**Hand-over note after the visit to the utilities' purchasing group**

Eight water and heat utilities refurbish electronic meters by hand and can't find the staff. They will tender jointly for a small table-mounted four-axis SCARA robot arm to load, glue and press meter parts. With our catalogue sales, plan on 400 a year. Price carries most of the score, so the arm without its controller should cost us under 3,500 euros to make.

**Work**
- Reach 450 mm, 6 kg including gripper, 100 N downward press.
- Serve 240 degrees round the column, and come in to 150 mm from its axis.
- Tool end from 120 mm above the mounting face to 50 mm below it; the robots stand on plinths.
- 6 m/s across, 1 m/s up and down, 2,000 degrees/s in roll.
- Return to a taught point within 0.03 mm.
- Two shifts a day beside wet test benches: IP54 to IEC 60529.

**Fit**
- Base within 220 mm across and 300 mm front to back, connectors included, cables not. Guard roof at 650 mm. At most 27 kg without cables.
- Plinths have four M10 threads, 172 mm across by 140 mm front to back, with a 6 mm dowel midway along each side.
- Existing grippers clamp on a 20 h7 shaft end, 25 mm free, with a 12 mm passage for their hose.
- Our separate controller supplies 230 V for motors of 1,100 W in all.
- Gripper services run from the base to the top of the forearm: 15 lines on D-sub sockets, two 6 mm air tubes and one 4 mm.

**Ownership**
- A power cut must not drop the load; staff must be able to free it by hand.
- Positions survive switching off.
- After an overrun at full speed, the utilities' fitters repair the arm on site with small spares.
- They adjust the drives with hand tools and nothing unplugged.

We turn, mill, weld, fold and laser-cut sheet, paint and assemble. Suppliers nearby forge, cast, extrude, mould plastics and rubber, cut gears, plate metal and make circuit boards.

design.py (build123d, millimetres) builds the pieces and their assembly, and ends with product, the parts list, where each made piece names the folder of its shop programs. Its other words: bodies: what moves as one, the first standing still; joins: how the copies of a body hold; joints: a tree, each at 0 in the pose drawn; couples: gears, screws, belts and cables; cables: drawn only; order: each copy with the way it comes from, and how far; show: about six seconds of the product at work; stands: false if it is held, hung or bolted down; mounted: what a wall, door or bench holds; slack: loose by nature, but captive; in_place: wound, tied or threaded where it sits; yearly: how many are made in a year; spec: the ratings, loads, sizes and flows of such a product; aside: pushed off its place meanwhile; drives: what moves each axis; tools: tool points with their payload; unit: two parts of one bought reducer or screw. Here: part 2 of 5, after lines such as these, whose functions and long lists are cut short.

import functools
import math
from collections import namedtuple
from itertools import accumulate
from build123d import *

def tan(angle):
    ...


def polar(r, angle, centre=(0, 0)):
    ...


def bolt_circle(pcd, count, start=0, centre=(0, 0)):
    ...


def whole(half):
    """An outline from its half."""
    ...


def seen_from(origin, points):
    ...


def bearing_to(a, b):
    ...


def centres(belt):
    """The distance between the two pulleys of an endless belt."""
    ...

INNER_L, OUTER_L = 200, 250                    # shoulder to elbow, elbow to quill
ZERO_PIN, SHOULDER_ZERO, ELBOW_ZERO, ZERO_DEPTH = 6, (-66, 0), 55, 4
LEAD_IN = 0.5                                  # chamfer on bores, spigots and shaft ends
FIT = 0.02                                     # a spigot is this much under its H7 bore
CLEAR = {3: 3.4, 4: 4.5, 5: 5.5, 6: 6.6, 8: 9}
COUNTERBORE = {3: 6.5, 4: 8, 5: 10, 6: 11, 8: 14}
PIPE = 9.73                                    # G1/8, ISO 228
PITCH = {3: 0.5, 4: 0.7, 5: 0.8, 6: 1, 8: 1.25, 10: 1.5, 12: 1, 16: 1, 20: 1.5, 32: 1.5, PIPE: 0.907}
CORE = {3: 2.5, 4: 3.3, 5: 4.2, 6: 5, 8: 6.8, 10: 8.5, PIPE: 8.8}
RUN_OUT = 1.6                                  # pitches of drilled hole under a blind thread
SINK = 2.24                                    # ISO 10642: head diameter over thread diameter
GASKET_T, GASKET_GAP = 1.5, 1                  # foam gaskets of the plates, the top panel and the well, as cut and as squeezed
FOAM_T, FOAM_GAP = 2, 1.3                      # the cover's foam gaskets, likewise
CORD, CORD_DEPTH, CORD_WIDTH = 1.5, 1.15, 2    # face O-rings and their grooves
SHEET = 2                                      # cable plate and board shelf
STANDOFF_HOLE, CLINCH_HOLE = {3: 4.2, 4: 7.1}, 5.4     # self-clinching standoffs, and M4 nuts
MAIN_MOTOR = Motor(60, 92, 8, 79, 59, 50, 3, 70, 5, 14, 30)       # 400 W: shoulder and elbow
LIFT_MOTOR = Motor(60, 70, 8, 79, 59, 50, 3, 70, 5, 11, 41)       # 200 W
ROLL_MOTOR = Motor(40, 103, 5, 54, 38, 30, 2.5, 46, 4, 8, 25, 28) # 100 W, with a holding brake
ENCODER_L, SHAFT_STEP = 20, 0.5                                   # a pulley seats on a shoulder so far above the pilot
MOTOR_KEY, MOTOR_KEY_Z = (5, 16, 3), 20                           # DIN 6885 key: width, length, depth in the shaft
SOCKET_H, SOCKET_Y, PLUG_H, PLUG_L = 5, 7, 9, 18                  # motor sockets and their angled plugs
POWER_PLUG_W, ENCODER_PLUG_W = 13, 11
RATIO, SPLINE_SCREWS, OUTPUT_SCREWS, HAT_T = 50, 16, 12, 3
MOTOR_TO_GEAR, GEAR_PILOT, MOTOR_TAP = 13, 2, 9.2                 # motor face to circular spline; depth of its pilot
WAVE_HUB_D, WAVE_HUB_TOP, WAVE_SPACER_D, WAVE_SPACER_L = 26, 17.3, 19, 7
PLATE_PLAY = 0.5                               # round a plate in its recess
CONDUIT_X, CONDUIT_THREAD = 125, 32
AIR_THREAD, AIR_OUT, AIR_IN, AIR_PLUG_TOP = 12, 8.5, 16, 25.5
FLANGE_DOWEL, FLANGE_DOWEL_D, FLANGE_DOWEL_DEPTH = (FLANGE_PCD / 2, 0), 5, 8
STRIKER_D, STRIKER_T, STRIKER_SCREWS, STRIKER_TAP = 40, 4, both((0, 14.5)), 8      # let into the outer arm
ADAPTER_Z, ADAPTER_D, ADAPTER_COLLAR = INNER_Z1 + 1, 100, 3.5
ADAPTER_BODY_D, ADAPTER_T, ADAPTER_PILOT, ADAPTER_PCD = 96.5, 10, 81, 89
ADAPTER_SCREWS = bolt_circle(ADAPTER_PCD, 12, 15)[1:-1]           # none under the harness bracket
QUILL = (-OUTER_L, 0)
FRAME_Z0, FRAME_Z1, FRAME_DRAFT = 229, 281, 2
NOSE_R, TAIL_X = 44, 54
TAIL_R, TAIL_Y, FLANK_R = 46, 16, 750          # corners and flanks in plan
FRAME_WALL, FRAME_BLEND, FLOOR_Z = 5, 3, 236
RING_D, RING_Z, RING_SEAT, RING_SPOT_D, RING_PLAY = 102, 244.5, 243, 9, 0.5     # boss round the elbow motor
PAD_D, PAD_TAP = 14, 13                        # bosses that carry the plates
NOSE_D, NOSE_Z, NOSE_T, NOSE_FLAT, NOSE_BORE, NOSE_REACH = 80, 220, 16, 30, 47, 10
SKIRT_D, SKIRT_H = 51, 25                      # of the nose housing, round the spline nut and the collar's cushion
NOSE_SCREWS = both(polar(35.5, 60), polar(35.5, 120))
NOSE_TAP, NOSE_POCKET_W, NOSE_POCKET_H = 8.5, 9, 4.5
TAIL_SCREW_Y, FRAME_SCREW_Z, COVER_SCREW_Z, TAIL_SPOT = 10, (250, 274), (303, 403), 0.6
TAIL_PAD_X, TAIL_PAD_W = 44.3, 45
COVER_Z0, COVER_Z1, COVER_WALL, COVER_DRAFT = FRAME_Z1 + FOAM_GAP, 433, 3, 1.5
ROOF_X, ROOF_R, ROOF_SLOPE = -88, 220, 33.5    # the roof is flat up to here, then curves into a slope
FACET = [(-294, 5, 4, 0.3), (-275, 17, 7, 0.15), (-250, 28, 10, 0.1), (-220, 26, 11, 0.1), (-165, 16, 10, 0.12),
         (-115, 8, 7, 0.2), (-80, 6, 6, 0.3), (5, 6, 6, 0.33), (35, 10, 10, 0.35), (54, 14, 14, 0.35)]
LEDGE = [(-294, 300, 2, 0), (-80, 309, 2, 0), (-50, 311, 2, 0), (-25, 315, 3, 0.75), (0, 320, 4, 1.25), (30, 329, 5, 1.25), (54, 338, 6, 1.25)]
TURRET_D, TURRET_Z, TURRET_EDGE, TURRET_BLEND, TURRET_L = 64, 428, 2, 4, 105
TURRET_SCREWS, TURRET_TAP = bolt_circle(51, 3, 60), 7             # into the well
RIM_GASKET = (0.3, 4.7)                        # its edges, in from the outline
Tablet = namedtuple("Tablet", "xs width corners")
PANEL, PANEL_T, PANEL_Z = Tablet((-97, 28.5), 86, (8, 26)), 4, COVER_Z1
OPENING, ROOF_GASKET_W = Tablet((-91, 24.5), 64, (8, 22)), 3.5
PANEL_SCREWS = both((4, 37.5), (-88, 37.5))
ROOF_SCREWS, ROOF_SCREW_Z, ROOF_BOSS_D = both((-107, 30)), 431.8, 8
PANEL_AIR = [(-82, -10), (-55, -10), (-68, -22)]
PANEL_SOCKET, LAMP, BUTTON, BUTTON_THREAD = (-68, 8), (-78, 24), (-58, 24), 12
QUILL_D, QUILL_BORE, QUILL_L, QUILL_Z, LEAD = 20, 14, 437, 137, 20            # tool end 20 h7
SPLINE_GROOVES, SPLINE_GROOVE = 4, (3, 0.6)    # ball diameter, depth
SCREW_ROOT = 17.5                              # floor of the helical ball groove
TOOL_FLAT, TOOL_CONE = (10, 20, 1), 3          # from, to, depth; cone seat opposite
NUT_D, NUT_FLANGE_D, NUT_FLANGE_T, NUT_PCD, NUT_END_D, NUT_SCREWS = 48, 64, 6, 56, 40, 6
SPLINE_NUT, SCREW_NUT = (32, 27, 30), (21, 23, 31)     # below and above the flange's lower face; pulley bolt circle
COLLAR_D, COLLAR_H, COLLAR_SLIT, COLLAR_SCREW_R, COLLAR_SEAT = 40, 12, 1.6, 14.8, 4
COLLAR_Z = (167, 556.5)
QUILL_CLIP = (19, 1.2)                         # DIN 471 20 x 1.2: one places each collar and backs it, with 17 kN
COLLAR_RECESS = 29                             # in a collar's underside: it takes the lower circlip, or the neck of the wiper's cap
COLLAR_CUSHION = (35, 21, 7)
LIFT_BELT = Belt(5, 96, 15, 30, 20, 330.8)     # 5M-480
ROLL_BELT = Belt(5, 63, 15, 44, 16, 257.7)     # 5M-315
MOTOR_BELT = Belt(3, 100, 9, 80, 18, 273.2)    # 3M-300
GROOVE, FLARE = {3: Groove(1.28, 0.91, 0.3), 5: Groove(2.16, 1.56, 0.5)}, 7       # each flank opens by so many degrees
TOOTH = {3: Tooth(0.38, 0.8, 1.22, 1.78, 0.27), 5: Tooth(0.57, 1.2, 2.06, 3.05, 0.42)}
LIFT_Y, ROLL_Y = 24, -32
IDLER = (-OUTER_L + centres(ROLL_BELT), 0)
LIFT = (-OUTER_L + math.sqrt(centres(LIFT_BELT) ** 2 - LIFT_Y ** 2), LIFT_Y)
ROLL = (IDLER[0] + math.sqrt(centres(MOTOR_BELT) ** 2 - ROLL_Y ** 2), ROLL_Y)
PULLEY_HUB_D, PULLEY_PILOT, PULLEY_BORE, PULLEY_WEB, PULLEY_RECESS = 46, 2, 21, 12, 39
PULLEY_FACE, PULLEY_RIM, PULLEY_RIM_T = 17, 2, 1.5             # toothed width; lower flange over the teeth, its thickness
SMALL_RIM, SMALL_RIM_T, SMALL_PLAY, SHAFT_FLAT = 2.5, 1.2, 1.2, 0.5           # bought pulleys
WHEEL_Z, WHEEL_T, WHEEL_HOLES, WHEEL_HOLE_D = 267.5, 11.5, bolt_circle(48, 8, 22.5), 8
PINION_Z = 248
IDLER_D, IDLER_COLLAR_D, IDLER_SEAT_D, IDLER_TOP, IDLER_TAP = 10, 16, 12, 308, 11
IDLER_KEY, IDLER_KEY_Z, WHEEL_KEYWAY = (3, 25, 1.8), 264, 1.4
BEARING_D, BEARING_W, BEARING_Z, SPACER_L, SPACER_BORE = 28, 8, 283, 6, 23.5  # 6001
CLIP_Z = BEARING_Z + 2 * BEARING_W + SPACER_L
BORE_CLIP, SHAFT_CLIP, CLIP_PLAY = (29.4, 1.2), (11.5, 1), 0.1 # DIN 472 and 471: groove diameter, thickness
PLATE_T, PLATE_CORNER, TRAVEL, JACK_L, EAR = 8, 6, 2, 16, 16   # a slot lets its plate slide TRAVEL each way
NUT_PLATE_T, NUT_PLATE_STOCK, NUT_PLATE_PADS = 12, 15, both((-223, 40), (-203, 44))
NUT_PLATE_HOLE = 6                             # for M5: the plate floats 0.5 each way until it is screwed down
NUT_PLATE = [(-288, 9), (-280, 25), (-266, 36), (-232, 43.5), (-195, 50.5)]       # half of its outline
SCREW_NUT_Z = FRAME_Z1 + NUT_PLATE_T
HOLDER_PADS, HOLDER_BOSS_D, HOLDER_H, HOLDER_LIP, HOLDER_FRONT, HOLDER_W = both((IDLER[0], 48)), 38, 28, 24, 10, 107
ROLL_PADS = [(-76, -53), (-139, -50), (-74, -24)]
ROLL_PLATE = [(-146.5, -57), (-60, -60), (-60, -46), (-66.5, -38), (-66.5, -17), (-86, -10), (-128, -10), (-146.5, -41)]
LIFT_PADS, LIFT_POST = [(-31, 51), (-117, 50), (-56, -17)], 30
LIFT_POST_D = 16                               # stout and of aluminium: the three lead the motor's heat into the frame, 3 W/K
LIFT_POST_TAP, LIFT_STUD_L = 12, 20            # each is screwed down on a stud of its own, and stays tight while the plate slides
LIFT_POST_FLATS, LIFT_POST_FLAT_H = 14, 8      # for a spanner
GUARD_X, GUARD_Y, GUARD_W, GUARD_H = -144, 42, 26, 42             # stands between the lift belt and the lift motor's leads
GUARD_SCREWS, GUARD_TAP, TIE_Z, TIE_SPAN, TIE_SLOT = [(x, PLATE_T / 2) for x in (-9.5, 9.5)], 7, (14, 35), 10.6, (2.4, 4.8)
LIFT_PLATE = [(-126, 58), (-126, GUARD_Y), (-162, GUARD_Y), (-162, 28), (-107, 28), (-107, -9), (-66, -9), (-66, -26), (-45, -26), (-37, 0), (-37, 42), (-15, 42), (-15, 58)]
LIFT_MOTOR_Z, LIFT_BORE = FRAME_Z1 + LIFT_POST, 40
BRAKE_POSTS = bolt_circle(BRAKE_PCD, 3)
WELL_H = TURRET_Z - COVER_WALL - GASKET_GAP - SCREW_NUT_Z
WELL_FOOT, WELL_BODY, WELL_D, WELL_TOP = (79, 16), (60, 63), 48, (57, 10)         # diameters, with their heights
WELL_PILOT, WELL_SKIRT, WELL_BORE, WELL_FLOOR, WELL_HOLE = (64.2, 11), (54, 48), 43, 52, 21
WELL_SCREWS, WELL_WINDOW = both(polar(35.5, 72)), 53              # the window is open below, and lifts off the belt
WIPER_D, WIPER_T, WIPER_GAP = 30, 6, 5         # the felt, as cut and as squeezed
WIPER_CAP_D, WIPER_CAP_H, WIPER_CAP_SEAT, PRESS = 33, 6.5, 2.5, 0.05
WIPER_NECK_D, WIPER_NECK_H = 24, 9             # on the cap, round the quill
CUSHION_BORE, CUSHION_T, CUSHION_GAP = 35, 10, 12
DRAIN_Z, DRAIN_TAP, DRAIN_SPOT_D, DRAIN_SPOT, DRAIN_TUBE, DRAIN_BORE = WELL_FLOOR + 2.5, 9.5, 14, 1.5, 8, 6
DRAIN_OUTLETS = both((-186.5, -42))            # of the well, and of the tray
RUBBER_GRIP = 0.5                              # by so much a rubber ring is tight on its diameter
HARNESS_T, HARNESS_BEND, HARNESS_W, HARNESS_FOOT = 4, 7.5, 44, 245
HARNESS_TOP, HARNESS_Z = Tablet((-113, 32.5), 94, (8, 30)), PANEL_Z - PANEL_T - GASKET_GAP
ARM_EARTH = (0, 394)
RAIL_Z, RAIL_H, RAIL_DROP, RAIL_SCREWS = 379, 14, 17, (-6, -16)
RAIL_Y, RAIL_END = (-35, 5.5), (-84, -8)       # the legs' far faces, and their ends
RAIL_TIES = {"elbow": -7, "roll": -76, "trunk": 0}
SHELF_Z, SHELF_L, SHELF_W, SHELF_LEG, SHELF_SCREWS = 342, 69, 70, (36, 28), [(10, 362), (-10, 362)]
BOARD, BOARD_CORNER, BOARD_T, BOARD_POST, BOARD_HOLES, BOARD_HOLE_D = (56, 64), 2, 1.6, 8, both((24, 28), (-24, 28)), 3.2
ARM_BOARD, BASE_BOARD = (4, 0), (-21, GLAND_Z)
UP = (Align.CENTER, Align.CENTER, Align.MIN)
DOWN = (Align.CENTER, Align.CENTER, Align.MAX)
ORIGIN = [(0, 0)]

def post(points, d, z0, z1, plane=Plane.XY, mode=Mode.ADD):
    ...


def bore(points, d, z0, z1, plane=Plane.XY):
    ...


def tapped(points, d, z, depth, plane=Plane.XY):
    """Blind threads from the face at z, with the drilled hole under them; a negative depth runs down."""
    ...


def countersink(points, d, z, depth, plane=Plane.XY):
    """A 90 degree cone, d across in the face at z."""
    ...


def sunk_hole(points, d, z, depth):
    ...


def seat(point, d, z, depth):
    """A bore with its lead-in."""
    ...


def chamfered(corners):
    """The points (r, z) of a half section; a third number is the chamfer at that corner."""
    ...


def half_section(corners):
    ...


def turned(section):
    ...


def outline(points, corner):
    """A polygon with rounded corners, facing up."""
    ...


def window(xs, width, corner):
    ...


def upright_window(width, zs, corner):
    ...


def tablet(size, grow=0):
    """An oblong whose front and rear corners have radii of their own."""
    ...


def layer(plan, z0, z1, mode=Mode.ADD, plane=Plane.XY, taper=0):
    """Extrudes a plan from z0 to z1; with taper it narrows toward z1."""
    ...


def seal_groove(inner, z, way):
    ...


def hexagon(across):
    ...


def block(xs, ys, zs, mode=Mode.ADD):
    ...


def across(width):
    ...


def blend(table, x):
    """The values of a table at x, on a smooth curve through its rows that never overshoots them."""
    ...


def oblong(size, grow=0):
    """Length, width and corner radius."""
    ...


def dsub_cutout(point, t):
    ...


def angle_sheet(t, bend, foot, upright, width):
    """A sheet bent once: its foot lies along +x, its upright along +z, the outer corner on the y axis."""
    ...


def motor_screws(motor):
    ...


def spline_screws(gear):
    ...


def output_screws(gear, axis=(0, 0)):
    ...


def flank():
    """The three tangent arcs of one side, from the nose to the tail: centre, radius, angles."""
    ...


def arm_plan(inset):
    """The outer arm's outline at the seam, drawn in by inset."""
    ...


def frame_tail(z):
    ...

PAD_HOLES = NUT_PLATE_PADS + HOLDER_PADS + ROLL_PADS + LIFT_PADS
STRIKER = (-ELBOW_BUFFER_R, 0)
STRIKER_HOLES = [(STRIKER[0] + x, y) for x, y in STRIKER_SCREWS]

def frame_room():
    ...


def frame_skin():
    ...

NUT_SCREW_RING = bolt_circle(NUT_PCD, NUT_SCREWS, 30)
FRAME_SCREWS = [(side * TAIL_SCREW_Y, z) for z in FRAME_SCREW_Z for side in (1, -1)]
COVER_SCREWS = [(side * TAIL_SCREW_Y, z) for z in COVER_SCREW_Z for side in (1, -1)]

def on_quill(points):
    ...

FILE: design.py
def make_outer_arm():
    with BuildPart() as frame:
        add(frame_skin())
        add(frame_room(), mode=Mode.SUBTRACT)
        # elbow
        bore(ORIGIN, ADAPTER_BODY_D + RING_PLAY, FRAME_Z0, ADAPTER_Z + ADAPTER_T)
        seat((0, 0), ADAPTER_PILOT, ADAPTER_Z + ADAPTER_T, RING_Z - ADAPTER_Z - ADAPTER_T)
        bore(ADAPTER_SCREWS, CLEAR[4], FRAME_Z0, RING_Z)
        bore(ADAPTER_SCREWS, RING_SPOT_D, RING_SEAT, RING_Z)
        seat(STRIKER, STRIKER_D, FRAME_Z0, STRIKER_T)
        tapped(STRIKER_HOLES, 4, FRAME_Z0 + STRIKER_T, STRIKER_TAP)
        bore([(0, -ELBOW_ZERO)], ZERO_PIN, FRAME_Z0, FRAME_Z0 + ZERO_DEPTH)
        # nose
        seat(QUILL, NUT_FLANGE_D, NOSE_Z, NUT_FLANGE_T)
        bore([QUILL], NOSE_BORE, NOSE_Z, FLOOR_Z)
        bore(on_quill(NUT_SCREW_RING), 4, NOSE_Z, FLOOR_Z)
        tapped(on_quill(NOSE_SCREWS), 3, NOSE_Z, NOSE_TAP)
        bore(DRAIN_OUTLETS, PIPE, FRAME_Z0, FLOOR_Z)
        bore(DRAIN_OUTLETS, DRAIN_SPOT_D, FLOOR_Z - DRAIN_SPOT, FLOOR_Z + FRAME_BLEND)
        # bosses and tail
        tapped(PAD_HOLES, 5, FRAME_Z1, -PAD_TAP)
        block((TAIL_PAD_X - 5, TAIL_PAD_X), across(TAIL_PAD_W + 3), (RING_Z, FRAME_Z1), Mode.SUBTRACT)
        for y, z in FRAME_SCREWS:
            bore([(y, z)], CLEAR[4], TAIL_PAD_X, TAIL_X, Plane.YZ)
            bore([(y, z)], RING_SPOT_D, frame_tail(z) - TAIL_SPOT, TAIL_X + 1, Plane.YZ)
    return frame.part


def make_rim_gasket():
    with BuildPart() as gasket:
        layer(arm_plan(RIM_GASKET[0]), 0, FOAM_T)
        layer(arm_plan(RIM_GASKET[1]), 0, FOAM_T, Mode.SUBTRACT)
    return gasket.part


def roof(x, wall=0):
    """Height of the roof at x, or of its inside."""
    run, r = max(ROOF_X - x, 0), ROOF_R - wall
    curved = min(run, r * math.sin(math.radians(ROOF_SLOPE)))
    return COVER_Z1 - ROOF_R + math.sqrt(r * r - curved ** 2) - (run - curved) * tan(ROOF_SLOPE)


def cover_rings(wall):
    """Closed curves round the cover: rim, both edges of the ledge, three along the facet, and one over the roof."""
    half = [(polar(r, a0 + (a1 - a0) * k / n, c), a0 + (a1 - a0) * k / n) for (c, r, a0, a1), n in zip(flank(), (9, 24, 10)) for k in range(n)]
    half += [((TAIL_X, TAIL_Y), 0), ((TAIL_X, TAIL_Y / 2), 0)]
    stations = half + [((TAIL_X, 0), 0)] + [((x, -y), -a) for (x, y), a in half[:0:-1]]
    spots = [0, *accumulate(math.dist(a[0], b[0]) for a, b in zip(stations, stations[1:] + stations[:1]))]
    inset = lambda z: wall + (z - COVER_Z0) * tan(COVER_DRAFT)
    rows = []
    for at, angle in stations:
        high, wide, full = blend(FACET, at[0])
        ledge_z, ledge_h, step = blend(LEDGE, at[0])
        low, crease = COVER_Z0 - wall, roof(at[0]) - high - wall / 3
        d0 = inset(crease) + step
        d1 = d0 + wide - wall / 2
        top = roof(polar(-d1, angle, at)[0], wall) + 0.4
        section = [(inset(low), low), (inset(ledge_z), ledge_z), (inset(ledge_z + ledge_h) + step, ledge_z + ledge_h), (d0, crease),
                   (d0 + (d1 - d0) * (1 - full) / 2, crease + (top - crease) * (1 + full) / 2), (d1, top), (d1, COVER_Z1 + 10)]
        rows.append([(*polar(-d, angle, at), z) for d, z in section])
    return [Wire([Edge.make_spline(list(points), periodic=True, parameters=spots)]) for points in zip(*rows)]


@functools.cache
def cover_body(wall=0):
    """The cover as a solid; with wall, the room inside it."""
    rings = cover_rings(wall)
    bands = [Shell.make_loft(rings[:4], ruled=True), Shell.make_loft(rings[3:6]), Shell.make_loft(rings[5:], ruled=True)]
    knee, front, back = ROOF_X - (ROOF_R - wall) * math.sin(math.radians(ROOF_SLOPE)), -OUTER_L - NOSE_R - 10, TAIL_X + 10
    on = lambda x: (x, roof(x, wall))
    with BuildPart(mode=Mode.PRIVATE) as body:
        add(Solid(Shell([Face(rings[0]), *[face for band in bands for face in band.faces()], Face(rings[-1])])).fix())
        with BuildSketch(Plane.XZ):
            with BuildLine():
                ThreePointArc(on(knee), on((knee + ROOF_X) / 2), on(ROOF_X))
                Polyline(on(ROOF_X), on(back), (back, COVER_Z1 + 20), (front, COVER_Z1 + 20), on(front), on(knee))
            make_face()
        extrude(amount=2 * TAIL_R, both=True, mode=Mode.SUBTRACT)
        # turret; its hole passes the upper collar
        with Locations((*QUILL, TURRET_Z - wall)):
            Cone(TURRET_D / 2 - wall + TURRET_L * tan(COVER_DRAFT), TURRET_D / 2 - wall, TURRET_L, align=DOWN)
        side = body.faces().filter_by(GeomType.CONE)[0]
        fillet([edge for edge in side.edges() if edge.geom_type not in (GeomType.CIRCLE, GeomType.LINE)], TURRET_BLEND + wall)
        if wall:
            block((front, back), across(4 * TAIL_R), (HARNESS_Z + FOAM_GAP, COVER_Z1), Mode.SUBTRACT)
            with Locations(*[(x, y, HARNESS_Z) for x, y in ROOF_SCREWS]):
                Cone(ROOF_BOSS_D / 2, ROOF_BOSS_D / 2 + wall * tan(COVER_DRAFT), wall, align=UP, mode=Mode.SUBTRACT)
        else:
            fillet(body.edges().filter_by(GeomType.CIRCLE).filter_by_position(Axis.Z, TURRET_Z - 0.1, TURRET_Z + 0.1), TURRET_EDGE)
            bore([QUILL], WELL_BORE, TURRET_Z - COVER_WALL, TURRET_Z)
            sunk_hole(on_quill(TURRET_SCREWS), 3, TURRET_Z, -COVER_WALL)
            layer(tablet(PANEL, PLATE_PLAY + PANEL_T * tan(COVER_DRAFT)), COVER_Z1, HARNESS_Z, Mode.SUBTRACT, taper=COVER_DRAFT)
            bore(ROOF_SCREWS, SINK * 3, ROOF_SCREW_Z, COVER_Z1)
            sunk_hole(ROOF_SCREWS, 3, ROOF_SCREW_Z, HARNESS_Z - ROOF_SCREW_Z)
    return body.part


def cover_tail(z):
    """The cover's outside at the tail."""
    return TAIL_X - (z - COVER_Z0) * tan(COVER_DRAFT) - LEDGE[-1][3] * (z > LEDGE[-1][1])


def make_cover():
    with BuildPart() as cover:
        add(cover_body())
        add(cover_body(COVER_WALL), mode=Mode.SUBTRACT)
        bore(COVER_SCREWS, CLEAR[4], TAIL_PAD_X, TAIL_X + 1, Plane.YZ)
    return cover.part


def make_top_panel():
    with BuildPart() as panel:
        layer(tablet(PANEL), 0, PANEL_T)
        bore(PANEL_SCREWS, CLEAR[4], 0, PANEL_T)
        for points, thread in ((ORIGIN, CONDUIT_THREAD), (PANEL_AIR, AIR_THREAD), ([LAMP, BUTTON], BUTTON_THREAD)):
            bore(points, thread + 0.4, 0, PANEL_T)
        dsub_cutout(PANEL_SOCKET, PANEL_T)
    return panel.part


def make_panel_gasket():
    with BuildPart() as gasket:
        layer(tablet(PANEL), 0, GASKET_T)
        layer(tablet(OPENING), 0, GASKET_T, Mode.SUBTRACT)
        bore(PANEL_SCREWS, CLEAR[4], 0, GASKET_T)
    return gasket.part


def make_roof_gasket():
    with BuildPart() as gasket:
        layer(tablet(PANEL, PLATE_PLAY + ROOF_GASKET_W), 0, FOAM_T)
        layer(tablet(PANEL, PLATE_PLAY), 0, FOAM_T, Mode.SUBTRACT)
    return gasket.part


RAIL_HOLES = [(y, RAIL_Z) for y in RAIL_SCREWS]


def make_harness_bracket():
    """Rises from the frame's tail and reaches forward under the top panel; drawn upside down, from its outer corner."""
    forward = Pos(TAIL_PAD_X, 0) * Rot(0, 0, 180)
    down = lambda points: [(y, HARNESS_Z - z) for y, z in points]
    with BuildPart() as bracket:
        angle_sheet(HARNESS_T, HARNESS_BEND, TAIL_PAD_X - OPENING.xs[1], HARNESS_Z - HARNESS_FOOT, HARNESS_W)
        layer(forward * tablet(HARNESS_TOP), 0, HARNESS_T)
        layer(forward * tablet(OPENING), 0, HARNESS_T, Mode.SUBTRACT)
        for points, d in ((PANEL_SCREWS, 4), (ROOF_SCREWS, 3)):
            bore([(TAIL_PAD_X - x, y) for x, y in points], d, 0, HARNESS_T)
        bore(down(FRAME_SCREWS + SHELF_SCREWS + RAIL_HOLES + [ARM_EARTH]), 4, 0, HARNESS_T, Plane.YZ)
        bore(down(COVER_SCREWS), STANDOFF_HOLE[4], 0, HARNESS_T, Plane.YZ)
    return bracket.part


SHELF_X = TAIL_PAD_X - HARNESS_T
ARM_BOARD_POSTS = [(ARM_BOARD[0] + x, ARM_BOARD[1] + y) for x, y in BOARD_HOLES]


def make_board_shelf():
    with BuildPart() as shelf:
        angle_sheet(SHEET, SHEET, SHELF_L / 2, SHELF_LEG[1], SHELF_LEG[0])
        layer(window((3 * SHEET, SHELF_L), SHELF_W, 5), 0, SHEET)
        bore([(SHELF_X - x, y) for x, y in ARM_BOARD_POSTS], STANDOFF_HOLE[3], 0, SHEET)
        bore(seen_from((0, SHELF_Z), SHELF_SCREWS), CLEAR[4], 0, SHEET, Plane.YZ)
    return shelf.part


def tie_slots(point, span, z, plane=Plane.XY, turn=0):
    """A slot on each side of the leads, in a sheet that begins at z."""
    for x in across(span - TIE_T + TIE_SLOT[0]):
        layer(Pos(*point) * Rot(0, 0, turn) * Pos(x, 0) * oblong((*TIE_SLOT, 0.5)), z, z + SHEET, Mode.SUBTRACT, plane)


def rail_tie(name):
    """Place and height of a lead's tie, and the lead's diameter."""
    return ((RAIL_TIES[name], RAIL_Y[1]), RAIL_Z, TRUNK_LEAD) if name == "trunk" else ((RAIL_TIES[name], RAIL_Y[0]), RAIL_Z - RAIL_DROP, POWER_LEAD)


def tie_span(lead):
    return lead + TIE_PLAY + TIE_T


def make_tie_rail():
    """Its back lies on the xy plane, with y pointing down and z forward."""
    (near, far), (long, short), edge, knee = (RAIL_Y[0] - SHEET, RAIL_Y[1]), (SHELF_X - x for x in RAIL_END), RAIL_H / 2, 5 * SHEET
    with BuildSketch(mode=Mode.PRIVATE) as bent:
        Polygon((near, 0), (far, 0), (far, short), (far - SHEET, short), (far - SHEET, SHEET), (near + SHEET, SHEET), (near + SHEET, knee), (near, knee), align=None)
        fillet(bent.vertices().group_by(Axis.Y)[1], SHEET)
        fillet(bent.vertices().group_by(Axis.Y)[0], 2 * SHEET)
    leg = [(-edge, 2 * SHEET), (edge, 2 * SHEET), (edge, knee), (edge + RAIL_DROP, knee + RAIL_DROP), (edge + RAIL_DROP, long),
           (RAIL_DROP - edge, long), (RAIL_DROP - edge, knee + edge + RAIL_DROP), (-edge, knee + edge)]
    with BuildPart() as rail:
        layer(bent.sketch, -edge, edge, plane=Plane.XZ)
        layer(outline(leg, SHEET), near, near + SHEET, plane=Plane.YZ)
        bore([(y, 0) for y in RAIL_SCREWS], CLEAR[4], 0, SHEET)
        for (x, y), z, lead in map(rail_tie, RAIL_TIES):
            tie_slots((RAIL_Z - z, SHELF_X - x), tie_span(lead), y - SHEET, Plane.YZ, 90)
    return rail.part


# ================================================================ quill
NOSE_SECTION = [(NUT_D / 2 + 0.2, -SKIRT_H, 0.3), (SKIRT_D / 2, -SKIRT_H, 0.3), (SKIRT_D / 2, 0), (NOSE_D / 2, 0, 1), (NOSE_D / 2, NOSE_T), (NUT_D / 2 + 0.2, NOSE_T, LEAD_IN)]


def make_nose_housing():
    """Covers the spline nut, its flange and its screws."""
    with BuildPart() as nose:
        turned(NOSE_SECTION)
        block((-NOSE_D, -NOSE_FLAT), across(NOSE_D), (0, NOSE_T), Mode.SUBTRACT)
        with BuildSketch(Plane.XY.offset(NOSE_T)):
            with PolarLocations(NUT_PCD / 2 - NOSE_POCKET_W / 2, NUT_SCREWS, 30):
                SlotCenterToCenter(NOSE_POCKET_W, NOSE_POCKET_W)
        extrude(amount=-NOSE_POCKET_H, mode=Mode.SUBTRACT)
        bore(NOSE_SCREWS, CLEAR[3], 0, NOSE_T)
        bore(NOSE_SCREWS, COUNTERBORE[3], 0, 3.5)
    return nose.part


CLIP_SEAT = QUILL_CLIP[1] + CLIP_PLAY
QUILL_CLIP_Z = (COLLAR_Z[0] + CLIP_PLAY, COLLAR_Z[1] + COLLAR_H)
COLLAR_SECTION = [(QUILL_D / 2, CLIP_SEAT), (COLLAR_RECESS / 2, CLIP_SEAT), (COLLAR_RECESS / 2, 0), (COLLAR_D / 2, 0, LEAD_IN), (COLLAR_D / 2, COLLAR_H, LEAD_IN), (QUILL_D / 2, COLLAR_H, 0.3)]


def make_stop_collar():
    with BuildPart() as collar:
        turned(COLLAR_SECTION)
        block((-COLLAR_D, 0), across(COLLAR_SLIT), (0, COLLAR_H), Mode.SUBTRACT)
        screw = [(-COLLAR_SCREW_R, COLLAR_H / 2)]
        bore(screw, 4, 0, -COLLAR_D / 2, Plane.XZ)
        bore(screw, CLEAR[4], 0, COLLAR_D / 2, Plane.XZ)
        bore(screw, COUNTERBORE[4], COLLAR_SEAT, COLLAR_D / 2, Plane.XZ)
        block((-COLLAR_D, -COLLAR_SCREW_R), (-COLLAR_D, -COLLAR_SEAT), [COLLAR_H / 2 + z for z in across(COUNTERBORE[4])], Mode.SUBTRACT)
    return collar.part


def make_collar_cushion():
    return flat_ring(*COLLAR_CUSHION)


def make_screw_nut_plate():
    """Faced on both sides, so that the screw nut stands square. The quill, stroked by hand, draws it into line with the spline nut."""
    with BuildPart() as plate:
        layer(outline(seen_from(QUILL, whole(NUT_PLATE)), PLATE_CORNER), 0, NUT_PLATE_T)
        seat((0, 0), NUT_D, NUT_PLATE_T, -NUT_PLATE_T)
        bore(bolt_circle(NUT_PCD, NUT_SCREWS) + WELL_SCREWS, 4, 0, NUT_PLATE_T)
        bore(seen_from(QUILL, NUT_PLATE_PADS), NUT_PLATE_HOLE, 0, NUT_PLATE_T)
    return plate.part


def steps(*sizes):
    """The corners of a stepped wall, from (diameter, from, to)."""
    return [(d / 2, z) for d, *zs in sizes for z in zs]


WIPER_Z, WELL_NECK = WELL_FLOOR - WIPER_CAP_SEAT, (WELL_BODY[1], WELL_H - WELL_TOP[1])
WELL_SECTION = [(WELL_PILOT[0] / 2, 0, LEAD_IN), (WELL_FOOT[0] / 2, 0, LEAD_IN), (WELL_FOOT[0] / 2, WELL_FOOT[1], LEAD_IN),
                *steps((WELL_BODY[0], WELL_FOOT[1], WELL_BODY[1]), (WELL_TOP[0], WELL_BODY[1])), (WELL_TOP[0] / 2, WELL_H, LEAD_IN), (WELL_BORE / 2, WELL_H, LEAD_IN),
                (WELL_BORE / 2, WELL_FLOOR), (WIPER_CAP_D / 2, WELL_FLOOR, LEAD_IN),
                *steps((WIPER_CAP_D, WIPER_Z), (WELL_HOLE, WIPER_Z, WELL_SKIRT[1]), (WELL_SKIRT[0], WELL_SKIRT[1], WELL_PILOT[1]), (WELL_PILOT[0], WELL_PILOT[1]))]
DRAIN_X, LIFT_HEADING = WELL_BODY[0] / 2 - DRAIN_SPOT, bearing_to(QUILL, LIFT)
DRAIN_DEPTH = DRAIN_TAP + RUN_OUT * PITCH[PIPE]


def make_quill_well():
    """The upper collar sinks into it; the cover's turret is screwed onto it."""
    with BuildPart() as well:
        turned(WELL_SECTION)
        bore(ORIGIN, WELL_BODY[0], *WELL_NECK)
        post(ORIGIN, WELL_D, *WELL_NECK)
        bore(ORIGIN, WELL_BORE, *WELL_NECK)
        with Locations(Rot(0, 0, LIFT_HEADING)):
            block((0, WELL_FOOT[0]), across(WELL_WINDOW), (0, WELL_SKIRT[1]), Mode.SUBTRACT)
        bore(WELL_SCREWS, CLEAR[4], 0, WELL_FOOT[1])
        tapped(TURRET_SCREWS, 3, WELL_H, -TURRET_TAP)
        bore([(0, DRAIN_Z)], DRAIN_SPOT_D, DRAIN_X, WELL_BODY[0], Plane.YZ)
        bore([(0, DRAIN_Z)], PIPE, DRAIN_X, DRAIN_X - DRAIN_TAP, Plane.YZ)
        bore([(0, DRAIN_Z)], CORE[PIPE], DRAIN_X, DRAIN_X - DRAIN_DEPTH, Plane.YZ)
    return well.part


WIPER_CAP_SECTION = [(WIPER_D / 2, 0), ((WIPER_CAP_D + PRESS) / 2, 0, LEAD_IN), ((WIPER_CAP_D + PRESS) / 2, WIPER_CAP_H, LEAD_IN),
                     (WIPER_NECK_D / 2, WIPER_CAP_H), (WIPER_NECK_D / 2, WIPER_NECK_H, LEAD_IN), *steps((WELL_HOLE, WIPER_NECK_H, WIPER_GAP), (WIPER_D, WIPER_GAP))]


def make_wiper_cap():
    with BuildPart() as cap:
        turned(WIPER_CAP_SECTION)
    return cap.part


def flat_ring(outer, inner, t):
    with BuildPart() as washer:
        post(ORIGIN, outer, 0, t)
        bore(ORIGIN, inner, 0, t)
    return washer.part


def make_well_gasket():
    with BuildPart() as gasket:
        post(ORIGIN, WELL_TOP[0], 0, GASKET_T)
        bore(ORIGIN, WELL_BORE, 0, GASKET_T)
        bore(TURRET_SCREWS, CLEAR[3], 0, GASKET_T)
    return gasket.part


def make_quill_wiper():
    """Oiled felt, cut to the floor of the helical groove: the quill squeezes its wall by a fifth, it fills that groove and the spline's, and drags about 10 N."""
    return flat_ring(WIPER_D, SCREW_ROOT, WIPER_T)


def make_stop_cushion():
    """90 Shore A; it is open toward the drain."""
    with BuildPart() as cushion:
        post(ORIGIN, WELL_BORE + RUBBER_GRIP, 0, CUSHION_T)
        bore(ORIGIN, CUSHION_BORE, 0, CUSHION_T)
        block((0, WELL_BORE), across(CUSHION_GAP), (0, CUSHION_T), Mode.SUBTRACT)
    return cushion.part

# ================================================================ belt drives
def pitch_r(pitch, teeth):
    return teeth * pitch / (2 * math.pi)


def tip_r(pitch, teeth):
    return round(pitch_r(pitch, teeth) - TOOTH[pitch].land, 2)


def groove_side(pitch, teeth, off=0):
    """One side of the groove that lies along +x, off its wall: floor's centre, tip's centre, and the ends of floor, flank and tip."""
    form, r = GROOVE[pitch], tip_r(pitch, teeth)
    floor = (r - form.depth + form.floor, 0)
    foot = Vector(*polar(form.floor + form.tip, 90 + FLARE, floor))
    along = foot.dot(Vector(*polar(1, FLARE)))
    tip = polar(math.sqrt(along ** 2 - foot.length ** 2 + (r - form.tip) ** 2) - along, FLARE, tuple(foot))
    return floor, tip, [polar(form.floor - off, 180, floor), polar(form.floor - off, 90 + FLARE, floor), polar(form.tip + off, FLARE - 90, tip),
                        polar(form.tip + off, bearing_to((0, 0), tip), tip)]


def grooves(pitch, teeth, z0, z1):
    """HTD grooves: a round floor, flared flanks, rounded tips."""
    (bottom, low, high, land), tip = groove_side(pitch, teeth)[2], GROOVE[pitch].tip
    twin, clear = lambda p: (p[0], -p[1]), tip_r(pitch, teeth) + 1
    with BuildSketch(mode=Mode.PRIVATE) as groove:
        with BuildLine():
            ThreePointArc(twin(low), bottom, low)
            for a, b, c, radius in ((low, high, land, tip), (twin(low), twin(high), twin(land), -tip)):
                Line(a, b)
                RadiusArc(b, c, -radius)
            Polyline(land, (clear, land[1]), (clear, -land[1]), twin(land))
        make_face()
    with BuildSketch(mode=Mode.PRIVATE) as plan:
        with PolarLocations(0, teeth):
            add(groove.sketch)
    layer(plan.sketch, z0, z1, Mode.SUBTRACT)


def nut_pulley_section(belt, nut_top):
    """The origin lies in the face that seats on the nut."""
    r, top = tip_r(belt.pitch, belt.driven), belt.z + PULLEY_FACE / 2 - nut_top
    rim = top - PULLEY_FACE
    return [(PULLEY_BORE / 2, 0), (NUT_END_D / 2, 0), (NUT_END_D / 2, -PULLEY_PILOT, LEAD_IN), (PULLEY_HUB_D / 2, -PULLEY_PILOT, LEAD_IN),
            (PULLEY_HUB_D / 2, rim - PULLEY_RIM_T), (r + PULLEY_RIM, rim - PULLEY_RIM_T), (r + PULLEY_RIM, rim), (r, rim), (r, top, LEAD_IN),
            (PULLEY_RECESS / 2, top), (PULLEY_RECESS / 2, PULLEY_WEB), (PULLEY_BORE / 2, PULLEY_WEB)]


SPLINE_PULLEY_Z, SCREW_PULLEY_Z = NOSE_Z + SPLINE_NUT[1], SCREW_NUT_Z + SCREW_NUT[1]


def pulley_screws(nut):
    return bolt_circle(nut[2], 4)


def nut_pulley(belt, nut, nut_top):
    top = belt.z + PULLEY_FACE / 2 - nut_top
    with BuildPart() as pulley:
        turned(nut_pulley_section(belt, nut_top))
        grooves(belt.pitch, belt.driven, top - PULLEY_FACE, top)
        bore(pulley_screws(nut), CLEAR[4], 0, PULLEY_WEB)
    return pulley.part


def make_spline_pulley():
    return nut_pulley(ROLL_BELT, SPLINE_NUT, SPLINE_PULLEY_Z)


def make_screw_pulley():
    return nut_pulley(LIFT_BELT, SCREW_NUT, SCREW_PULLEY_Z)


WHEEL_R = tip_r(MOTOR_BELT.pitch, MOTOR_BELT.driven)
WHEEL_SECTION = [(IDLER_D / 2, 0, LEAD_IN), (WHEEL_R, 0, LEAD_IN), (WHEEL_R, WHEEL_T, LEAD_IN), (IDLER_D / 2, WHEEL_T, LEAD_IN)]


def make_intermediate_pulley():
    with BuildPart() as pulley:
        turned(WHEEL_SECTION)
        grooves(MOTOR_BELT.pitch, MOTOR_BELT.driven, 0, WHEEL_T)
        bore(WHEEL_HOLES, WHEEL_HOLE_D, 0, WHEEL_T)
        block((0, IDLER_D / 2 + WHEEL_KEYWAY), across(IDLER_KEY[0]), (0, WHEEL_T), Mode.SUBTRACT)
    return pulley.part


IDLER_Z = PINION_Z + 0.3                       # the end washer bears on the pinion, not on the shaft
IDLER_SECTION = [(0, 0), ((IDLER_D - FIT) / 2, 0, LEAD_IN), ((IDLER_D - FIT) / 2, WHEEL_Z + WHEEL_T - IDLER_Z), (IDLER_COLLAR_D / 2, WHEEL_Z + WHEEL_T - IDLER_Z),
                 (IDLER_COLLAR_D / 2, BEARING_Z - IDLER_Z), ((IDLER_SEAT_D + FIT / 2) / 2, BEARING_Z - IDLER_Z), ((IDLER_SEAT_D + FIT / 2) / 2, IDLER_TOP - IDLER_Z, LEAD_IN), (0, IDLER_TOP - IDLER_Z)]
SHAFT_GROOVE, BORE_GROOVE = SHAFT_CLIP[1] + CLIP_PLAY, BORE_CLIP[1] + CLIP_PLAY


def key_plan(key, z):
    with BuildSketch(mode=Mode.PRIVATE) as plan:
        with Locations((0, z)):
            SlotOverall(key[1], key[0], rotation=90)
    return plan.sketch


def make_intermediate_shaft():
    with BuildPart() as shaft:
        turned(IDLER_SECTION)
        bore(ORIGIN, IDLER_COLLAR_D, CLIP_Z - IDLER_Z, CLIP_Z - IDLER_Z + SHAFT_GROOVE)
        post(ORIGIN, SHAFT_CLIP[0], CLIP_Z - IDLER_Z, CLIP_Z - IDLER_Z + SHAFT_GROOVE)
        layer(key_plan(IDLER_KEY, IDLER_KEY_Z - IDLER_Z), IDLER_D / 2 - IDLER_KEY[2], IDLER_D, Mode.SUBTRACT, Plane.YZ)
        tapped(ORIGIN, 4, 0, IDLER_TAP)
    return shaft.part


SPACER_SECTION = [(SPACER_BORE / 2, 0), (BEARING_D / 2 - 0.1, 0, LEAD_IN), (BEARING_D / 2 - 0.1, SPACER_L, LEAD_IN), (SPACER_BORE / 2, SPACER_L)]


def make_bearing_spacer():
    with BuildPart() as spacer:
        turned(SPACER_SECTION)
    return spacer.part


INNER_SPACER_SECTION = steps((IDLER_SEAT_D + 0.1, SPACER_L, 0), (IDLER_COLLAR_D, 0, SPACER_L))


def make_inner_spacer():
    with BuildPart() as spacer:
        turned(INNER_SPACER_SECTION)
    return spacer.part


def slots(points, jacks=1):
    """Slots along x; into the first of them jack screws run from behind, and draw the belt tight against the clamp screws."""
    with BuildSketch(mode=Mode.PRIVATE) as plan:
        with Locations(*points):
            SlotCenterToCenter(2 * TRAVEL, CLEAR[5])
    layer(plan.sketch, 0, PLATE_T, Mode.SUBTRACT)
    for x, y in points[:jacks]:
        bore([(y, PLATE_T / 2)], 4, x, x + EAR + 1, Plane.YZ)


def holder_plan():
    with BuildSketch(mode=Mode.PRIVATE) as plan:
        add(tablet(Tablet((-HOLDER_FRONT, EAR), HOLDER_W, (6, 2))))
        Circle(HOLDER_BOSS_D / 2)
        fillet([v for v in plan.vertices() if abs(v.Y) < HOLDER_BOSS_D / 2 and abs(v.Y) > 1], 8)
    return plan.sketch


def make_bearing_holder():
    with BuildPart() as holder:
        layer(holder_plan(), 0, PLATE_T)
        post(ORIGIN, HOLDER_BOSS_D, 0, HOLDER_H)
        seat((0, 0), BEARING_D, HOLDER_H, BEARING_Z - FRAME_Z1 - HOLDER_H)
        bore(ORIGIN, HOLDER_LIP, 0, HOLDER_H)
        bore(ORIGIN, BORE_CLIP[0], CLIP_Z - FRAME_Z1, CLIP_Z - FRAME_Z1 + BORE_GROOVE)
        slots(seen_from(IDLER, HOLDER_PADS), 2)
    return holder.part


def make_roll_motor_plate():
    with BuildPart() as plate:
        layer(outline(seen_from(ROLL, ROLL_PLATE), 2.5), 0, PLATE_T)
        seat((0, 0), ROLL_MOTOR.pilot, PLATE_T, -PLATE_T)
        bore(motor_screws(ROLL_MOTOR), ROLL_MOTOR.screw, 0, PLATE_T)
        slots(seen_from(ROLL, ROLL_PADS))
    return plate.part


def make_lift_motor_plate():
    with BuildPart() as plate:
        layer(outline(seen_from(LIFT, LIFT_PLATE), 4.5), 0, PLATE_T)
        seat((0, 0), LIFT_MOTOR.pilot, 0, LIFT_MOTOR.pilot_h + 0.5)
        bore(ORIGIN, LIFT_BORE, 0, PLATE_T)
        bore(motor_screws(LIFT_MOTOR), LIFT_MOTOR.screw, 0, PLATE_T)
        bore(BRAKE_POSTS, 4, 0, PLATE_T)
        slots(seen_from(LIFT, LIFT_PADS))
        tapped([(GUARD_X + x - LIFT[0], z) for x, z in GUARD_SCREWS], 3, LIFT_Y - GUARD_Y, GUARD_TAP, Plane.XZ)
    return plate.part


LIFT_POST_SECTION = [(0, 0), (LIFT_POST_D / 2, 0, LEAD_IN), (LIFT_POST_D / 2, LIFT_POST, LEAD_IN), (0, LIFT_POST)]


def make_lift_post():
    with BuildPart() as pillar:
        turned(LIFT_POST_SECTION)
        tapped(ORIGIN, 5, 0, LIFT_POST_TAP)
        tapped(ORIGIN, 5, LIFT_POST, -LIFT_POST_TAP)
        for side in (1, -1):
            block(across(LIFT_POST_D), (side * LIFT_POST_FLATS / 2, side * LIFT_POST_D), (LIFT_POST - LIFT_POST_FLAT_H, LIFT_POST), Mode.SUBTRACT)
    return pillar.part


def make_lead_guard():
    """The lift motor's leads are tied to its back, outside the belt's loop."""
    with BuildPart() as guard:
        layer(upright_window(GUARD_W, (0, GUARD_H), 3), 0, SHEET)
        bore(GUARD_SCREWS, CLEAR[3], 0, SHEET)
        for z in TIE_Z:
            tie_slots((0, z), TIE_SPAN, 0)
    return guard.part


# ================================================================ bought: fasteners and seals
CAP_HEAD = {3: (5.5, 2.5), 4: (7, 3), 5: (8.5, 4), 6: (10, 5), 8: (13, 6), 10: (16, 8)}     # ISO 4762: head, key
SMALL_KEY = {3: 2, 4: 2.5, 5: 3}               # ISO 7380 and 10642
HEX_HEAD = {4: (7, 2.8)}                       # ISO 4017: across flats, height
WASHER, WASHER_T = (10, 5.3), 1                # ISO 7089 M5
SCREW_RING, AIR_RING = (8, 4.2, 1), (15.5, 12.2, 1.5)             # DIN 7603 sealing rings: outside, hole, thickness
NYLON_RING, NUT, CLINCH, STUD_L = (9, 4.3, 0.8), (7, 3.2), (7.9, 2, 0.9), 10      # M4: washer, ISO 4032, clinch nut, clinch stud
TOOTHED_WASHER = (8, 4.3, 0.5, 8)              # DIN 6797 A for M4: outside, hole, thickness, teeth
POST_FLATS, POST_STUD, POST_TAP = 7, 6, 10     # hexagon standoffs M4; the stud ends short of the motor's flange


def shank(d, length):
    return [(0, -length), (d / 2, -length, d / 8)]


@functools.cache
def make_cap_screw(d, length):
    head, key = CAP_HEAD[d]
    with BuildPart() as screw:
        turned(shank(d, length) + [(d / 2, 0), (head / 2, 0), (head / 2, d, d / 10), (0, d)])
        layer(hexagon(key), d / 2, d, Mode.SUBTRACT)
    return screw.part


@functools.cache
def make_button_screw(d, length):
    head, height = 1.9 * d, 0.55 * d
    with BuildPart() as screw:
        with BuildSketch(Plane.XZ):
            with BuildLine():
                Polyline((0.4 * d, height), (0, height), (0, -length), (0.4 * d, -length), (d / 2, 0.1 * d - length), (d / 2, 0), (head / 2, 0), (head / 2, 0.08 * d))
                RadiusArc((head / 2, 0.08 * d), (0.4 * d, height), -d)
            make_face()
        revolve(axis=Axis.Z)
        layer(hexagon(SMALL_KEY[d]), height / 3, height, Mode.SUBTRACT)
    return screw.part


@functools.cache
def make_sunk_screw(d, length):
    with BuildPart() as screw:
        turned(shank(d, length) + [(d / 2, (1 - SINK) * d / 2), (SINK * d / 2, 0), (0, 0)])
        layer(hexagon(SMALL_KEY[d]), -0.4 * d, 0, Mode.SUBTRACT)
    return screw.part


@functools.cache
def make_hexagon_screw(d, length):
    flats, height = HEX_HEAD[d]
    with BuildPart() as screw:
        turned(shank(d, length) + [(d / 2, 0), (0, 0)])
        layer(hexagon(flats), 0, height)
    return screw.part


@functools.cache
def make_set_screw(d, length):
    with BuildPart() as screw:
        turned(shank(d, length) + [(d / 2, 0), (0, 0)])
        layer(hexagon(d / 2), -d / 2, 0, Mode.SUBTRACT)
    return screw.part


def make_stud(d, length):
    with BuildPart() as stud:
        turned(shank(d, length) + [(d / 2, 0), (0, 0)])
    return stud.part


def make_washer():
    return flat_ring(*WASHER, WASHER_T)


def make_dowel():
    with BuildPart() as pin:
        turned([(0, 0), (FLANGE_DOWEL_D / 2, 0, LEAD_IN), (FLANGE_DOWEL_D / 2, 2 * FLANGE_DOWEL_DEPTH, LEAD_IN), (0, 2 * FLANGE_DOWEL_DEPTH)])
    return pin.part


def make_hexagon_post(d, length):
    with BuildPart() as spacer:
        layer(hexagon(POST_FLATS), 0, length)
        turned(shank(d, POST_STUD) + [(d / 2, 0), (0, 0)])
        tapped(ORIGIN, d, length, -POST_TAP)
    return spacer.part


def make_clinch_standoff(d, length):
    return flat_ring(STANDOFF_HOLE[d], d, length)


def make_clinch_nut():
    with BuildPart() as nut:
        turned([(2, -CLINCH[2]), (CLINCH_HOLE / 2, -CLINCH[2]), (CLINCH_HOLE / 2, 0), (CLINCH[0] / 2, 0), (CLINCH[0] / 2, CLINCH[1]), (2, CLINCH[1])])
    return nut.part


def make_clinch_stud():
    with BuildPart() as stud:
        turned([(0, 0), (2, 0), (2, STUD_L, LEAD_IN), (0, STUD_L)])
    return stud.part


def make_earth_nut():
    with BuildPart() as nut:
        nut_flats(NUT[0], 0, NUT[1])
        bore(ORIGIN, 4, 0, NUT[1])
    return nut.part


def make_toothed_washer():
    """Pressed flat under its nut."""
    outer, hole, t, teeth = TOOTHED_WASHER
    with BuildPart() as washer:
        with BuildSketch():
            Circle(outer / 2)
            Circle(hole / 2, mode=Mode.SUBTRACT)
            with PolarLocations(outer / 2, teeth):
                Rectangle(outer / 4, outer / 8, mode=Mode.SUBTRACT)
        extrude(amount=t)
    return washer.part


def make_sealing_ring(size):
    return flat_ring(*size)


def make_o_ring(inner, cord=CORD):
    with BuildPart() as ring:
        Torus((inner + cord) / 2, cord / 2)
    return ring.part


def make_key(key, shaft, z):
    """DIN 6885 A, as it lies in its shaft."""
    with BuildPart() as bar:
        layer(key_plan(key, z), shaft / 2 - key[2], shaft / 2 - key[2] + key[0], plane=Plane.YZ)
    return bar.part


def make_circlip(groove, t, width, lug):
    """DIN 471; with a negative width and lug, DIN 472."""
    r, gap = groove / 2, groove / 5
    with BuildPart() as clip:
        with BuildSketch():
            Circle(max(r, r + width))
            Circle(min(r, r + width), mode=Mode.SUBTRACT)
            eyes = [polar(r + lug / 2, side * math.degrees((gap + abs(lug)) / 2 / (r + lug / 2))) for side in (1, -1)]
            with Locations(*eyes):
                Circle(abs(lug) / 2 - 0.1)
                Circle(abs(lug) / 5, mode=Mode.SUBTRACT)
            Rectangle(2 * groove, gap, align=(Align.MIN, Align.CENTER), mode=Mode.SUBTRACT)
        extrude(amount=t)
    return clip.part


BEARING_RING = 17.1                            # over the inner ring


def make_bearing_inner():
    return flat_ring(BEARING_RING, IDLER_SEAT_D, BEARING_W)


def make_bearing_outer():
    with BuildPart() as ring:
        turned([(BEARING_RING / 2 + 0.05, 0.3), (SPACER_BORE / 2, 0.3), (SPACER_BORE / 2, 0), (BEARING_D / 2, 0, 0.3), (BEARING_D / 2, BEARING_W, 0.3),
                (SPACER_BORE / 2, BEARING_W), (SPACER_BORE / 2, BEARING_W - 0.3), (BEARING_RING / 2 + 0.05, BEARING_W - 0.3)])
    return ring.part


# ================================================================ bought: motors; the shaft points up from the mounting face
GAP = 0.05                                     # between the moving parts of a bought unit
SOCKET_L, PLUG_WALL, PLUG_SKIRT = 10, 1.5, 3
POWER_LEAD, ENCODER_LEAD, BRAKE_LEAD, LEAD_SEAT = 5, 4, 3, 2


def motor_sockets(motor):
    """Power and encoder: across, along, width of the plug."""
    joint = ENCODER_L - motor.length
    return [(SOCKET_Y, joint + motor.brake + SOCKET_L, POWER_PLUG_W), (-SOCKET_Y, joint - SOCKET_L, ENCODER_PLUG_W)]


def keyed(length, width):
    """A connector's face, with one corner cut off so that it fits one way only."""
    with BuildSketch(mode=Mode.PRIVATE) as plan:
        Polygon(*chamfered([(-length / 2, -width / 2), (length / 2, -width / 2, 1.2), (length / 2, width / 2), (-length / 2, width / 2)]), align=None)
    return plan.sketch


def socket_plane(motor, k):
    y, z, _ = motor_sockets(motor)[k]
    return Plane((motor.frame / 2 + SOCKET_H, y, z), x_dir=(0, 0, 1), z_dir=(1, 0, 0))


def motor_socket(motor, k):
    layer(keyed(SOCKET_L, motor_sockets(motor)[k][2] - 2 * PLUG_WALL), -SOCKET_H - motor.frame / 4, 0, plane=socket_plane(motor, k))


def rotor_section(motor, gap=0):
    """Encoder end, magnet drum and front journal."""
    joint, r = ENCODER_L - motor.length, motor.shaft / 2 + 1.5 + gap
    low = joint + motor.brake + 8 - gap
    drum = [(r, low), (motor.frame / 4 + gap, low), (motor.frame / 4 + gap, gap - 12), (r, gap - 12)]
    top = motor.pilot_h + SHAFT_STEP * (motor is not MAIN_MOTOR)
    return [(0, joint + 1 - 20 * gap), (r, joint + 1 - 20 * gap), *drum, (r, top), (0, top)]


def motor_plan(motor):
    with BuildSketch(mode=Mode.PRIVATE) as plan:
        Rectangle(motor.frame, motor.frame)
        Rectangle(motor.waist, motor.waist, rotation=45, mode=Mode.INTERSECT)
    return plan.sketch


def make_stator(motor):
    with BuildPart() as stator:
        with BuildSketch():
            Rectangle(motor.frame, motor.frame)
            Circle(motor.corner / 2, mode=Mode.INTERSECT)
        extrude(amount=-motor.flange)
        layer(motor_plan(motor), -motor.flange, ENCODER_L + motor.brake - motor.length)
        turned([(0, 0), ((motor.pilot - FIT) / 2, 0), ((motor.pilot - FIT) / 2, motor.pilot_h, LEAD_IN), (0, motor.pilot_h)])
        motor_socket(motor, 0)
        revolve(half_section(rotor_section(motor, GAP)), Axis.Z, mode=Mode.SUBTRACT)
        bore(motor_screws(motor), CLEAR[motor.screw], -motor.flange, 0)
    return stator.part


def brake_outlet(motor):
    return ENCODER_L + motor.brake / 2 - motor.length


def make_motor_brake(motor):
    with BuildPart() as brake:
        layer(motor_plan(motor), ENCODER_L - motor.length, ENCODER_L + motor.brake - motor.length)
        revolve(half_section(rotor_section(motor, GAP)), Axis.Z, mode=Mode.SUBTRACT)
        bore([(0, brake_outlet(motor))], BRAKE_LEAD + 0.2, motor.frame / 2 - LEAD_SEAT, motor.frame / 2, Plane.YZ)
    return brake.part


def make_encoder(motor):
    with BuildPart() as cap:
        turned([(0, -motor.length), (0.4 * motor.frame, -motor.length, 2), (0.4 * motor.frame, ENCODER_L - motor.length), (0, ENCODER_L - motor.length)])
        motor_socket(motor, 1)
    return cap.part


def make_rotor(motor):
    r = (motor.shaft - FIT / 2) / 2
    with BuildPart() as rotor:
        turned(rotor_section(motor))
        turned([(0, 0), (r, 0), (r, motor.shaft_l, LEAD_IN), (0, motor.shaft_l)])
        if motor is MAIN_MOTOR:
            layer(key_plan(MOTOR_KEY, MOTOR_KEY_Z), motor.shaft / 2 - MOTOR_KEY[2], motor.shaft, Mode.SUBTRACT, Plane.YZ)
            tapped(ORIGIN, 5, motor.shaft_l, -12)
        else:
            flat, zs = (motor.shaft / 2 - SHAFT_FLAT, motor.shaft), (motor.pilot_h + SHAFT_STEP + 0.5, motor.shaft_l)
            block(flat, across(motor.shaft), zs, Mode.SUBTRACT)
            block(across(motor.shaft), flat, zs, Mode.SUBTRACT)
    return rotor.part


def make_motor_plug(width, lead, way):
    """Angled; the origin lies on its socket. The lead leaves toward the shaft (way 1) or away from it (-1)."""
    with BuildPart() as plug:
        layer(window(across(PLUG_L), width, 1.5), -PLUG_SKIRT, PLUG_H)
        layer(keyed(SOCKET_L - 2 * FIT, width - 2 * PLUG_WALL - 2 * FIT), -PLUG_SKIRT, 0, Mode.SUBTRACT)
        bore([(0, PLUG_H / 2)], lead + 0.2, way * (PLUG_L / 2 - LEAD_SEAT), way * PLUG_L / 2, Plane.YZ)
    return plug.part


# ================================================================ bought: reducers; the origin lies in the circular spline's mounting face
CUP_T, RACE, GEAR_TAP = 0.6, 3, 10             # flexspline's wall; depth of the roller race; of the threads


def race(gear, r):
    """The V of the crossed roller bearing."""
    z = (gear.spline_w + gear.height - HAT_T) / 2
    return [(r, z - RACE), (r - RACE, z), (r, z + RACE)]


def make_circular_spline(gear):
    """With the output bearing's inner ring."""
    r, top = (gear.spline_d - FIT) / 2, gear.height - HAT_T - 0.5
    with BuildPart() as ring:
        turned([(gear.teeth_d / 2, 0), (r, 0, LEAD_IN), *race(gear, r), (r, top), (gear.teeth_d / 2 + 1, top), (gear.teeth_d / 2 + 1, gear.spline_w), (gear.teeth_d / 2, gear.spline_w)])
        seal_groove(gear.inner_seal, 0, 1)
        tapped(spline_screws(gear), gear.screw, 0, GEAR_TAP)
    return ring.part


def make_output_ring(gear):
    r, outer, top = gear.spline_d / 2 + GAP, (gear.outer_d - FIT) / 2, gear.height - HAT_T
    with BuildPart() as ring:
        turned([(r, gear.spline_w), *race(gear, r), (r, top), (outer, top), (outer, gear.spline_w, LEAD_IN)])
        tapped(output_screws(gear), gear.screw, top, -GEAR_TAP)
    return ring.part


def make_flexspline(gear):
    r, outer, low, skin = gear.teeth_d / 2 - GAP, (gear.outer_d - FIT) / 2, gear.height - HAT_T, gear.height - 1
    with BuildPart() as hat:
        turned([(r - CUP_T, 0.5), (r, 0.5), (r, skin - CUP_T), (gear.relief / 2, skin - CUP_T), (gear.relief / 2, low), (outer, low), (outer, gear.height, LEAD_IN),
                (gear.relief / 2, gear.height), (gear.relief / 2, skin), (r - CUP_T, skin)])
        seal_groove(gear.outer_seal, gear.height, -1)
        bore(output_screws(gear), CLEAR[gear.screw], low, gear.height)
    return hat.part


def make_wave_generator(gear):
    r, hub, low = gear.teeth_d / 2 - CUP_T - 2 * GAP, WAVE_HUB_D / 2, MAIN_MOTOR.pilot_h + WAVE_SPACER_L - MOTOR_TO_GEAR
    with BuildPart() as cam:
        turned([(MAIN_MOTOR.shaft / 2, low, LEAD_IN), (hub, low), (hub, 0.5), (r, 0.5), (r, gear.spline_w), (hub, gear.spline_w), (hub, WAVE_HUB_TOP), (MAIN_MOTOR.shaft / 2, WAVE_HUB_TOP)])
        block((0, MAIN_MOTOR.shaft / 2 - MOTOR_KEY[2] + MOTOR_KEY[0] + 0.3), across(MOTOR_KEY[0]), (low, WAVE_HUB_TOP), Mode.SUBTRACT)
    return cam.part


# ================================================================ bought: ball screw spline
NUT_TAP = 10


def ball_rows(d):
    return bolt_circle(QUILL_D + SPLINE_GROOVE[0] - 2 * SPLINE_GROOVE[1], SPLINE_GROOVES, 45), d


def make_quill():
    with BuildPart() as quill:
        turned([(QUILL_BORE / 2, 0, LEAD_IN), (QUILL_D / 2, 0, LEAD_IN), (QUILL_D / 2, QUILL_L, LEAD_IN), (QUILL_BORE / 2, QUILL_L, LEAD_IN)])
        bore(*ball_rows(SPLINE_GROOVE[0]), 0, QUILL_L)
        with Locations((0, 0, QUILL_CLIP_Z[0] - QUILL_Z), (0, 0, QUILL_CLIP_Z[1] - CLIP_PLAY - QUILL_Z)):
            add(flat_ring(QUILL_D + 1, QUILL_CLIP[0], CLIP_SEAT), mode=Mode.SUBTRACT)
        block(across(QUILL_D), (-QUILL_D, TOOL_FLAT[2] - QUILL_D / 2), TOOL_FLAT[:2], Mode.SUBTRACT)
        countersink([(0, sum(TOOL_FLAT[:2]) / 2)], TOOL_CONE, -QUILL_D / 2, TOOL_CONE / 2 - 0.1, Plane.XZ)
    return quill.part


def nut_race(nut, r):
    return [(r, 3 - nut[0]), (r + 1.5, 5 - nut[0]), (r, 7 - nut[0]), (r, -7), (r + 1.5, -5), (r, -3)]


def make_nut_housing(nut, start):
    """The flanged outer ring of a nut's support bearing."""
    r, body, flange = NUT_END_D / 2 + GAP, (NUT_D - FIT) / 2, (NUT_FLANGE_D - FIT) / 2
    with BuildPart() as ring:
        turned([(r, -nut[0]), *nut_race(nut, r), (r, NUT_FLANGE_T), (flange, NUT_FLANGE_T, LEAD_IN), (flange, 0), (body, 0), (body, -nut[0], 1)])
        bore(bolt_circle(NUT_PCD, NUT_SCREWS, start), CLEAR[4], 0, NUT_FLANGE_T)
    return ring.part


def make_nut(nut):
    r, inner = (NUT_END_D - FIT) / 2, QUILL_D / 2 + GAP
    with BuildPart() as sleeve:
        turned([(inner, -nut[0]), (r, -nut[0]), *nut_race(nut, r), (r, nut[1], LEAD_IN), (inner, nut[1])])
        tapped(pulley_screws(nut), 4, nut[1], -NUT_TAP)
        if nut is SPLINE_NUT:
            post(*ball_rows(SPLINE_GROOVE[0] - GAP), 3 - nut[0], 0)
    return sleeve.part


# ================================================================ bought: belts, small pulleys, brake
def belt_point(belt, s, h):
    """The point s along the pitch line, clockwise from behind the driven pulley, and h outside it."""
    c, r1, r2, length = centres(belt), pitch_r(belt.pitch, belt.driven), pitch_r(belt.pitch, belt.driver), belt.teeth * belt.pitch
    s = (s + length / 2) % length - length / 2
    a = math.asin((r1 - r2) / c)
    past = abs(s) - r1 * (math.pi / 2 + a)
    if past < 0:
        x, y = polar(r1 + h, 180 - math.degrees(abs(s) / r1))
    elif past < c * math.cos(a):
        x, y = polar(past, -math.degrees(a), polar(r1 + h, 90 - math.degrees(a)))
    else:
        x, y = polar(r2 + h, math.degrees((length / 2 - abs(s)) / r2), (c, 0))
    return x, y if s >= 0 else -y


def meshed(belt, heading, driven_turn):
    """Where a tooth lies along the belt, and how the driver must stand to take the teeth."""
    first = math.radians(180 + heading - driven_turn) * pitch_r(belt.pitch, belt.driven) % belt.pitch
    return first, (heading + math.degrees((belt.teeth * belt.pitch / 2 - first) / pitch_r(belt.pitch, belt.driver))) % (360 / belt.driver)


LIFT_MESH = meshed(LIFT_BELT, bearing_to(QUILL, LIFT), 0)
ROLL_MESH = meshed(ROLL_BELT, bearing_to(QUILL, IDLER), 0)
MOTOR_MESH = meshed(MOTOR_BELT, bearing_to(IDLER, ROLL), ROLL_MESH[1])


def belt_teeth(belt, first):
    """The belt's toothed side: root fillet, crown, root fillet and land, tooth by tooth."""
    form = TOOTH[belt.pitch]
    side = [(form.width / 2 + form.root - u, form.root - h) for h, u in (polar(form.root, a) for a in (0, 45, 90))]
    marks = [(-u, h) for u, h in side] + [(0, form.height)] + side[::-1]
    teeth = [[belt_point(belt, first + k * belt.pitch + u, -form.land - h) for u, h in marks] for k in range(belt.teeth)]
    with BuildSketch(mode=Mode.PRIVATE) as inside:
        with BuildLine():
            for tooth, following in zip(teeth, teeth[1:] + teeth[:1]):
                for k in (0, 2, 4):
                    ThreePointArc(*tooth[k:k + 3])
                Line(tooth[-1], following[0])
        make_face()
    return inside.sketch
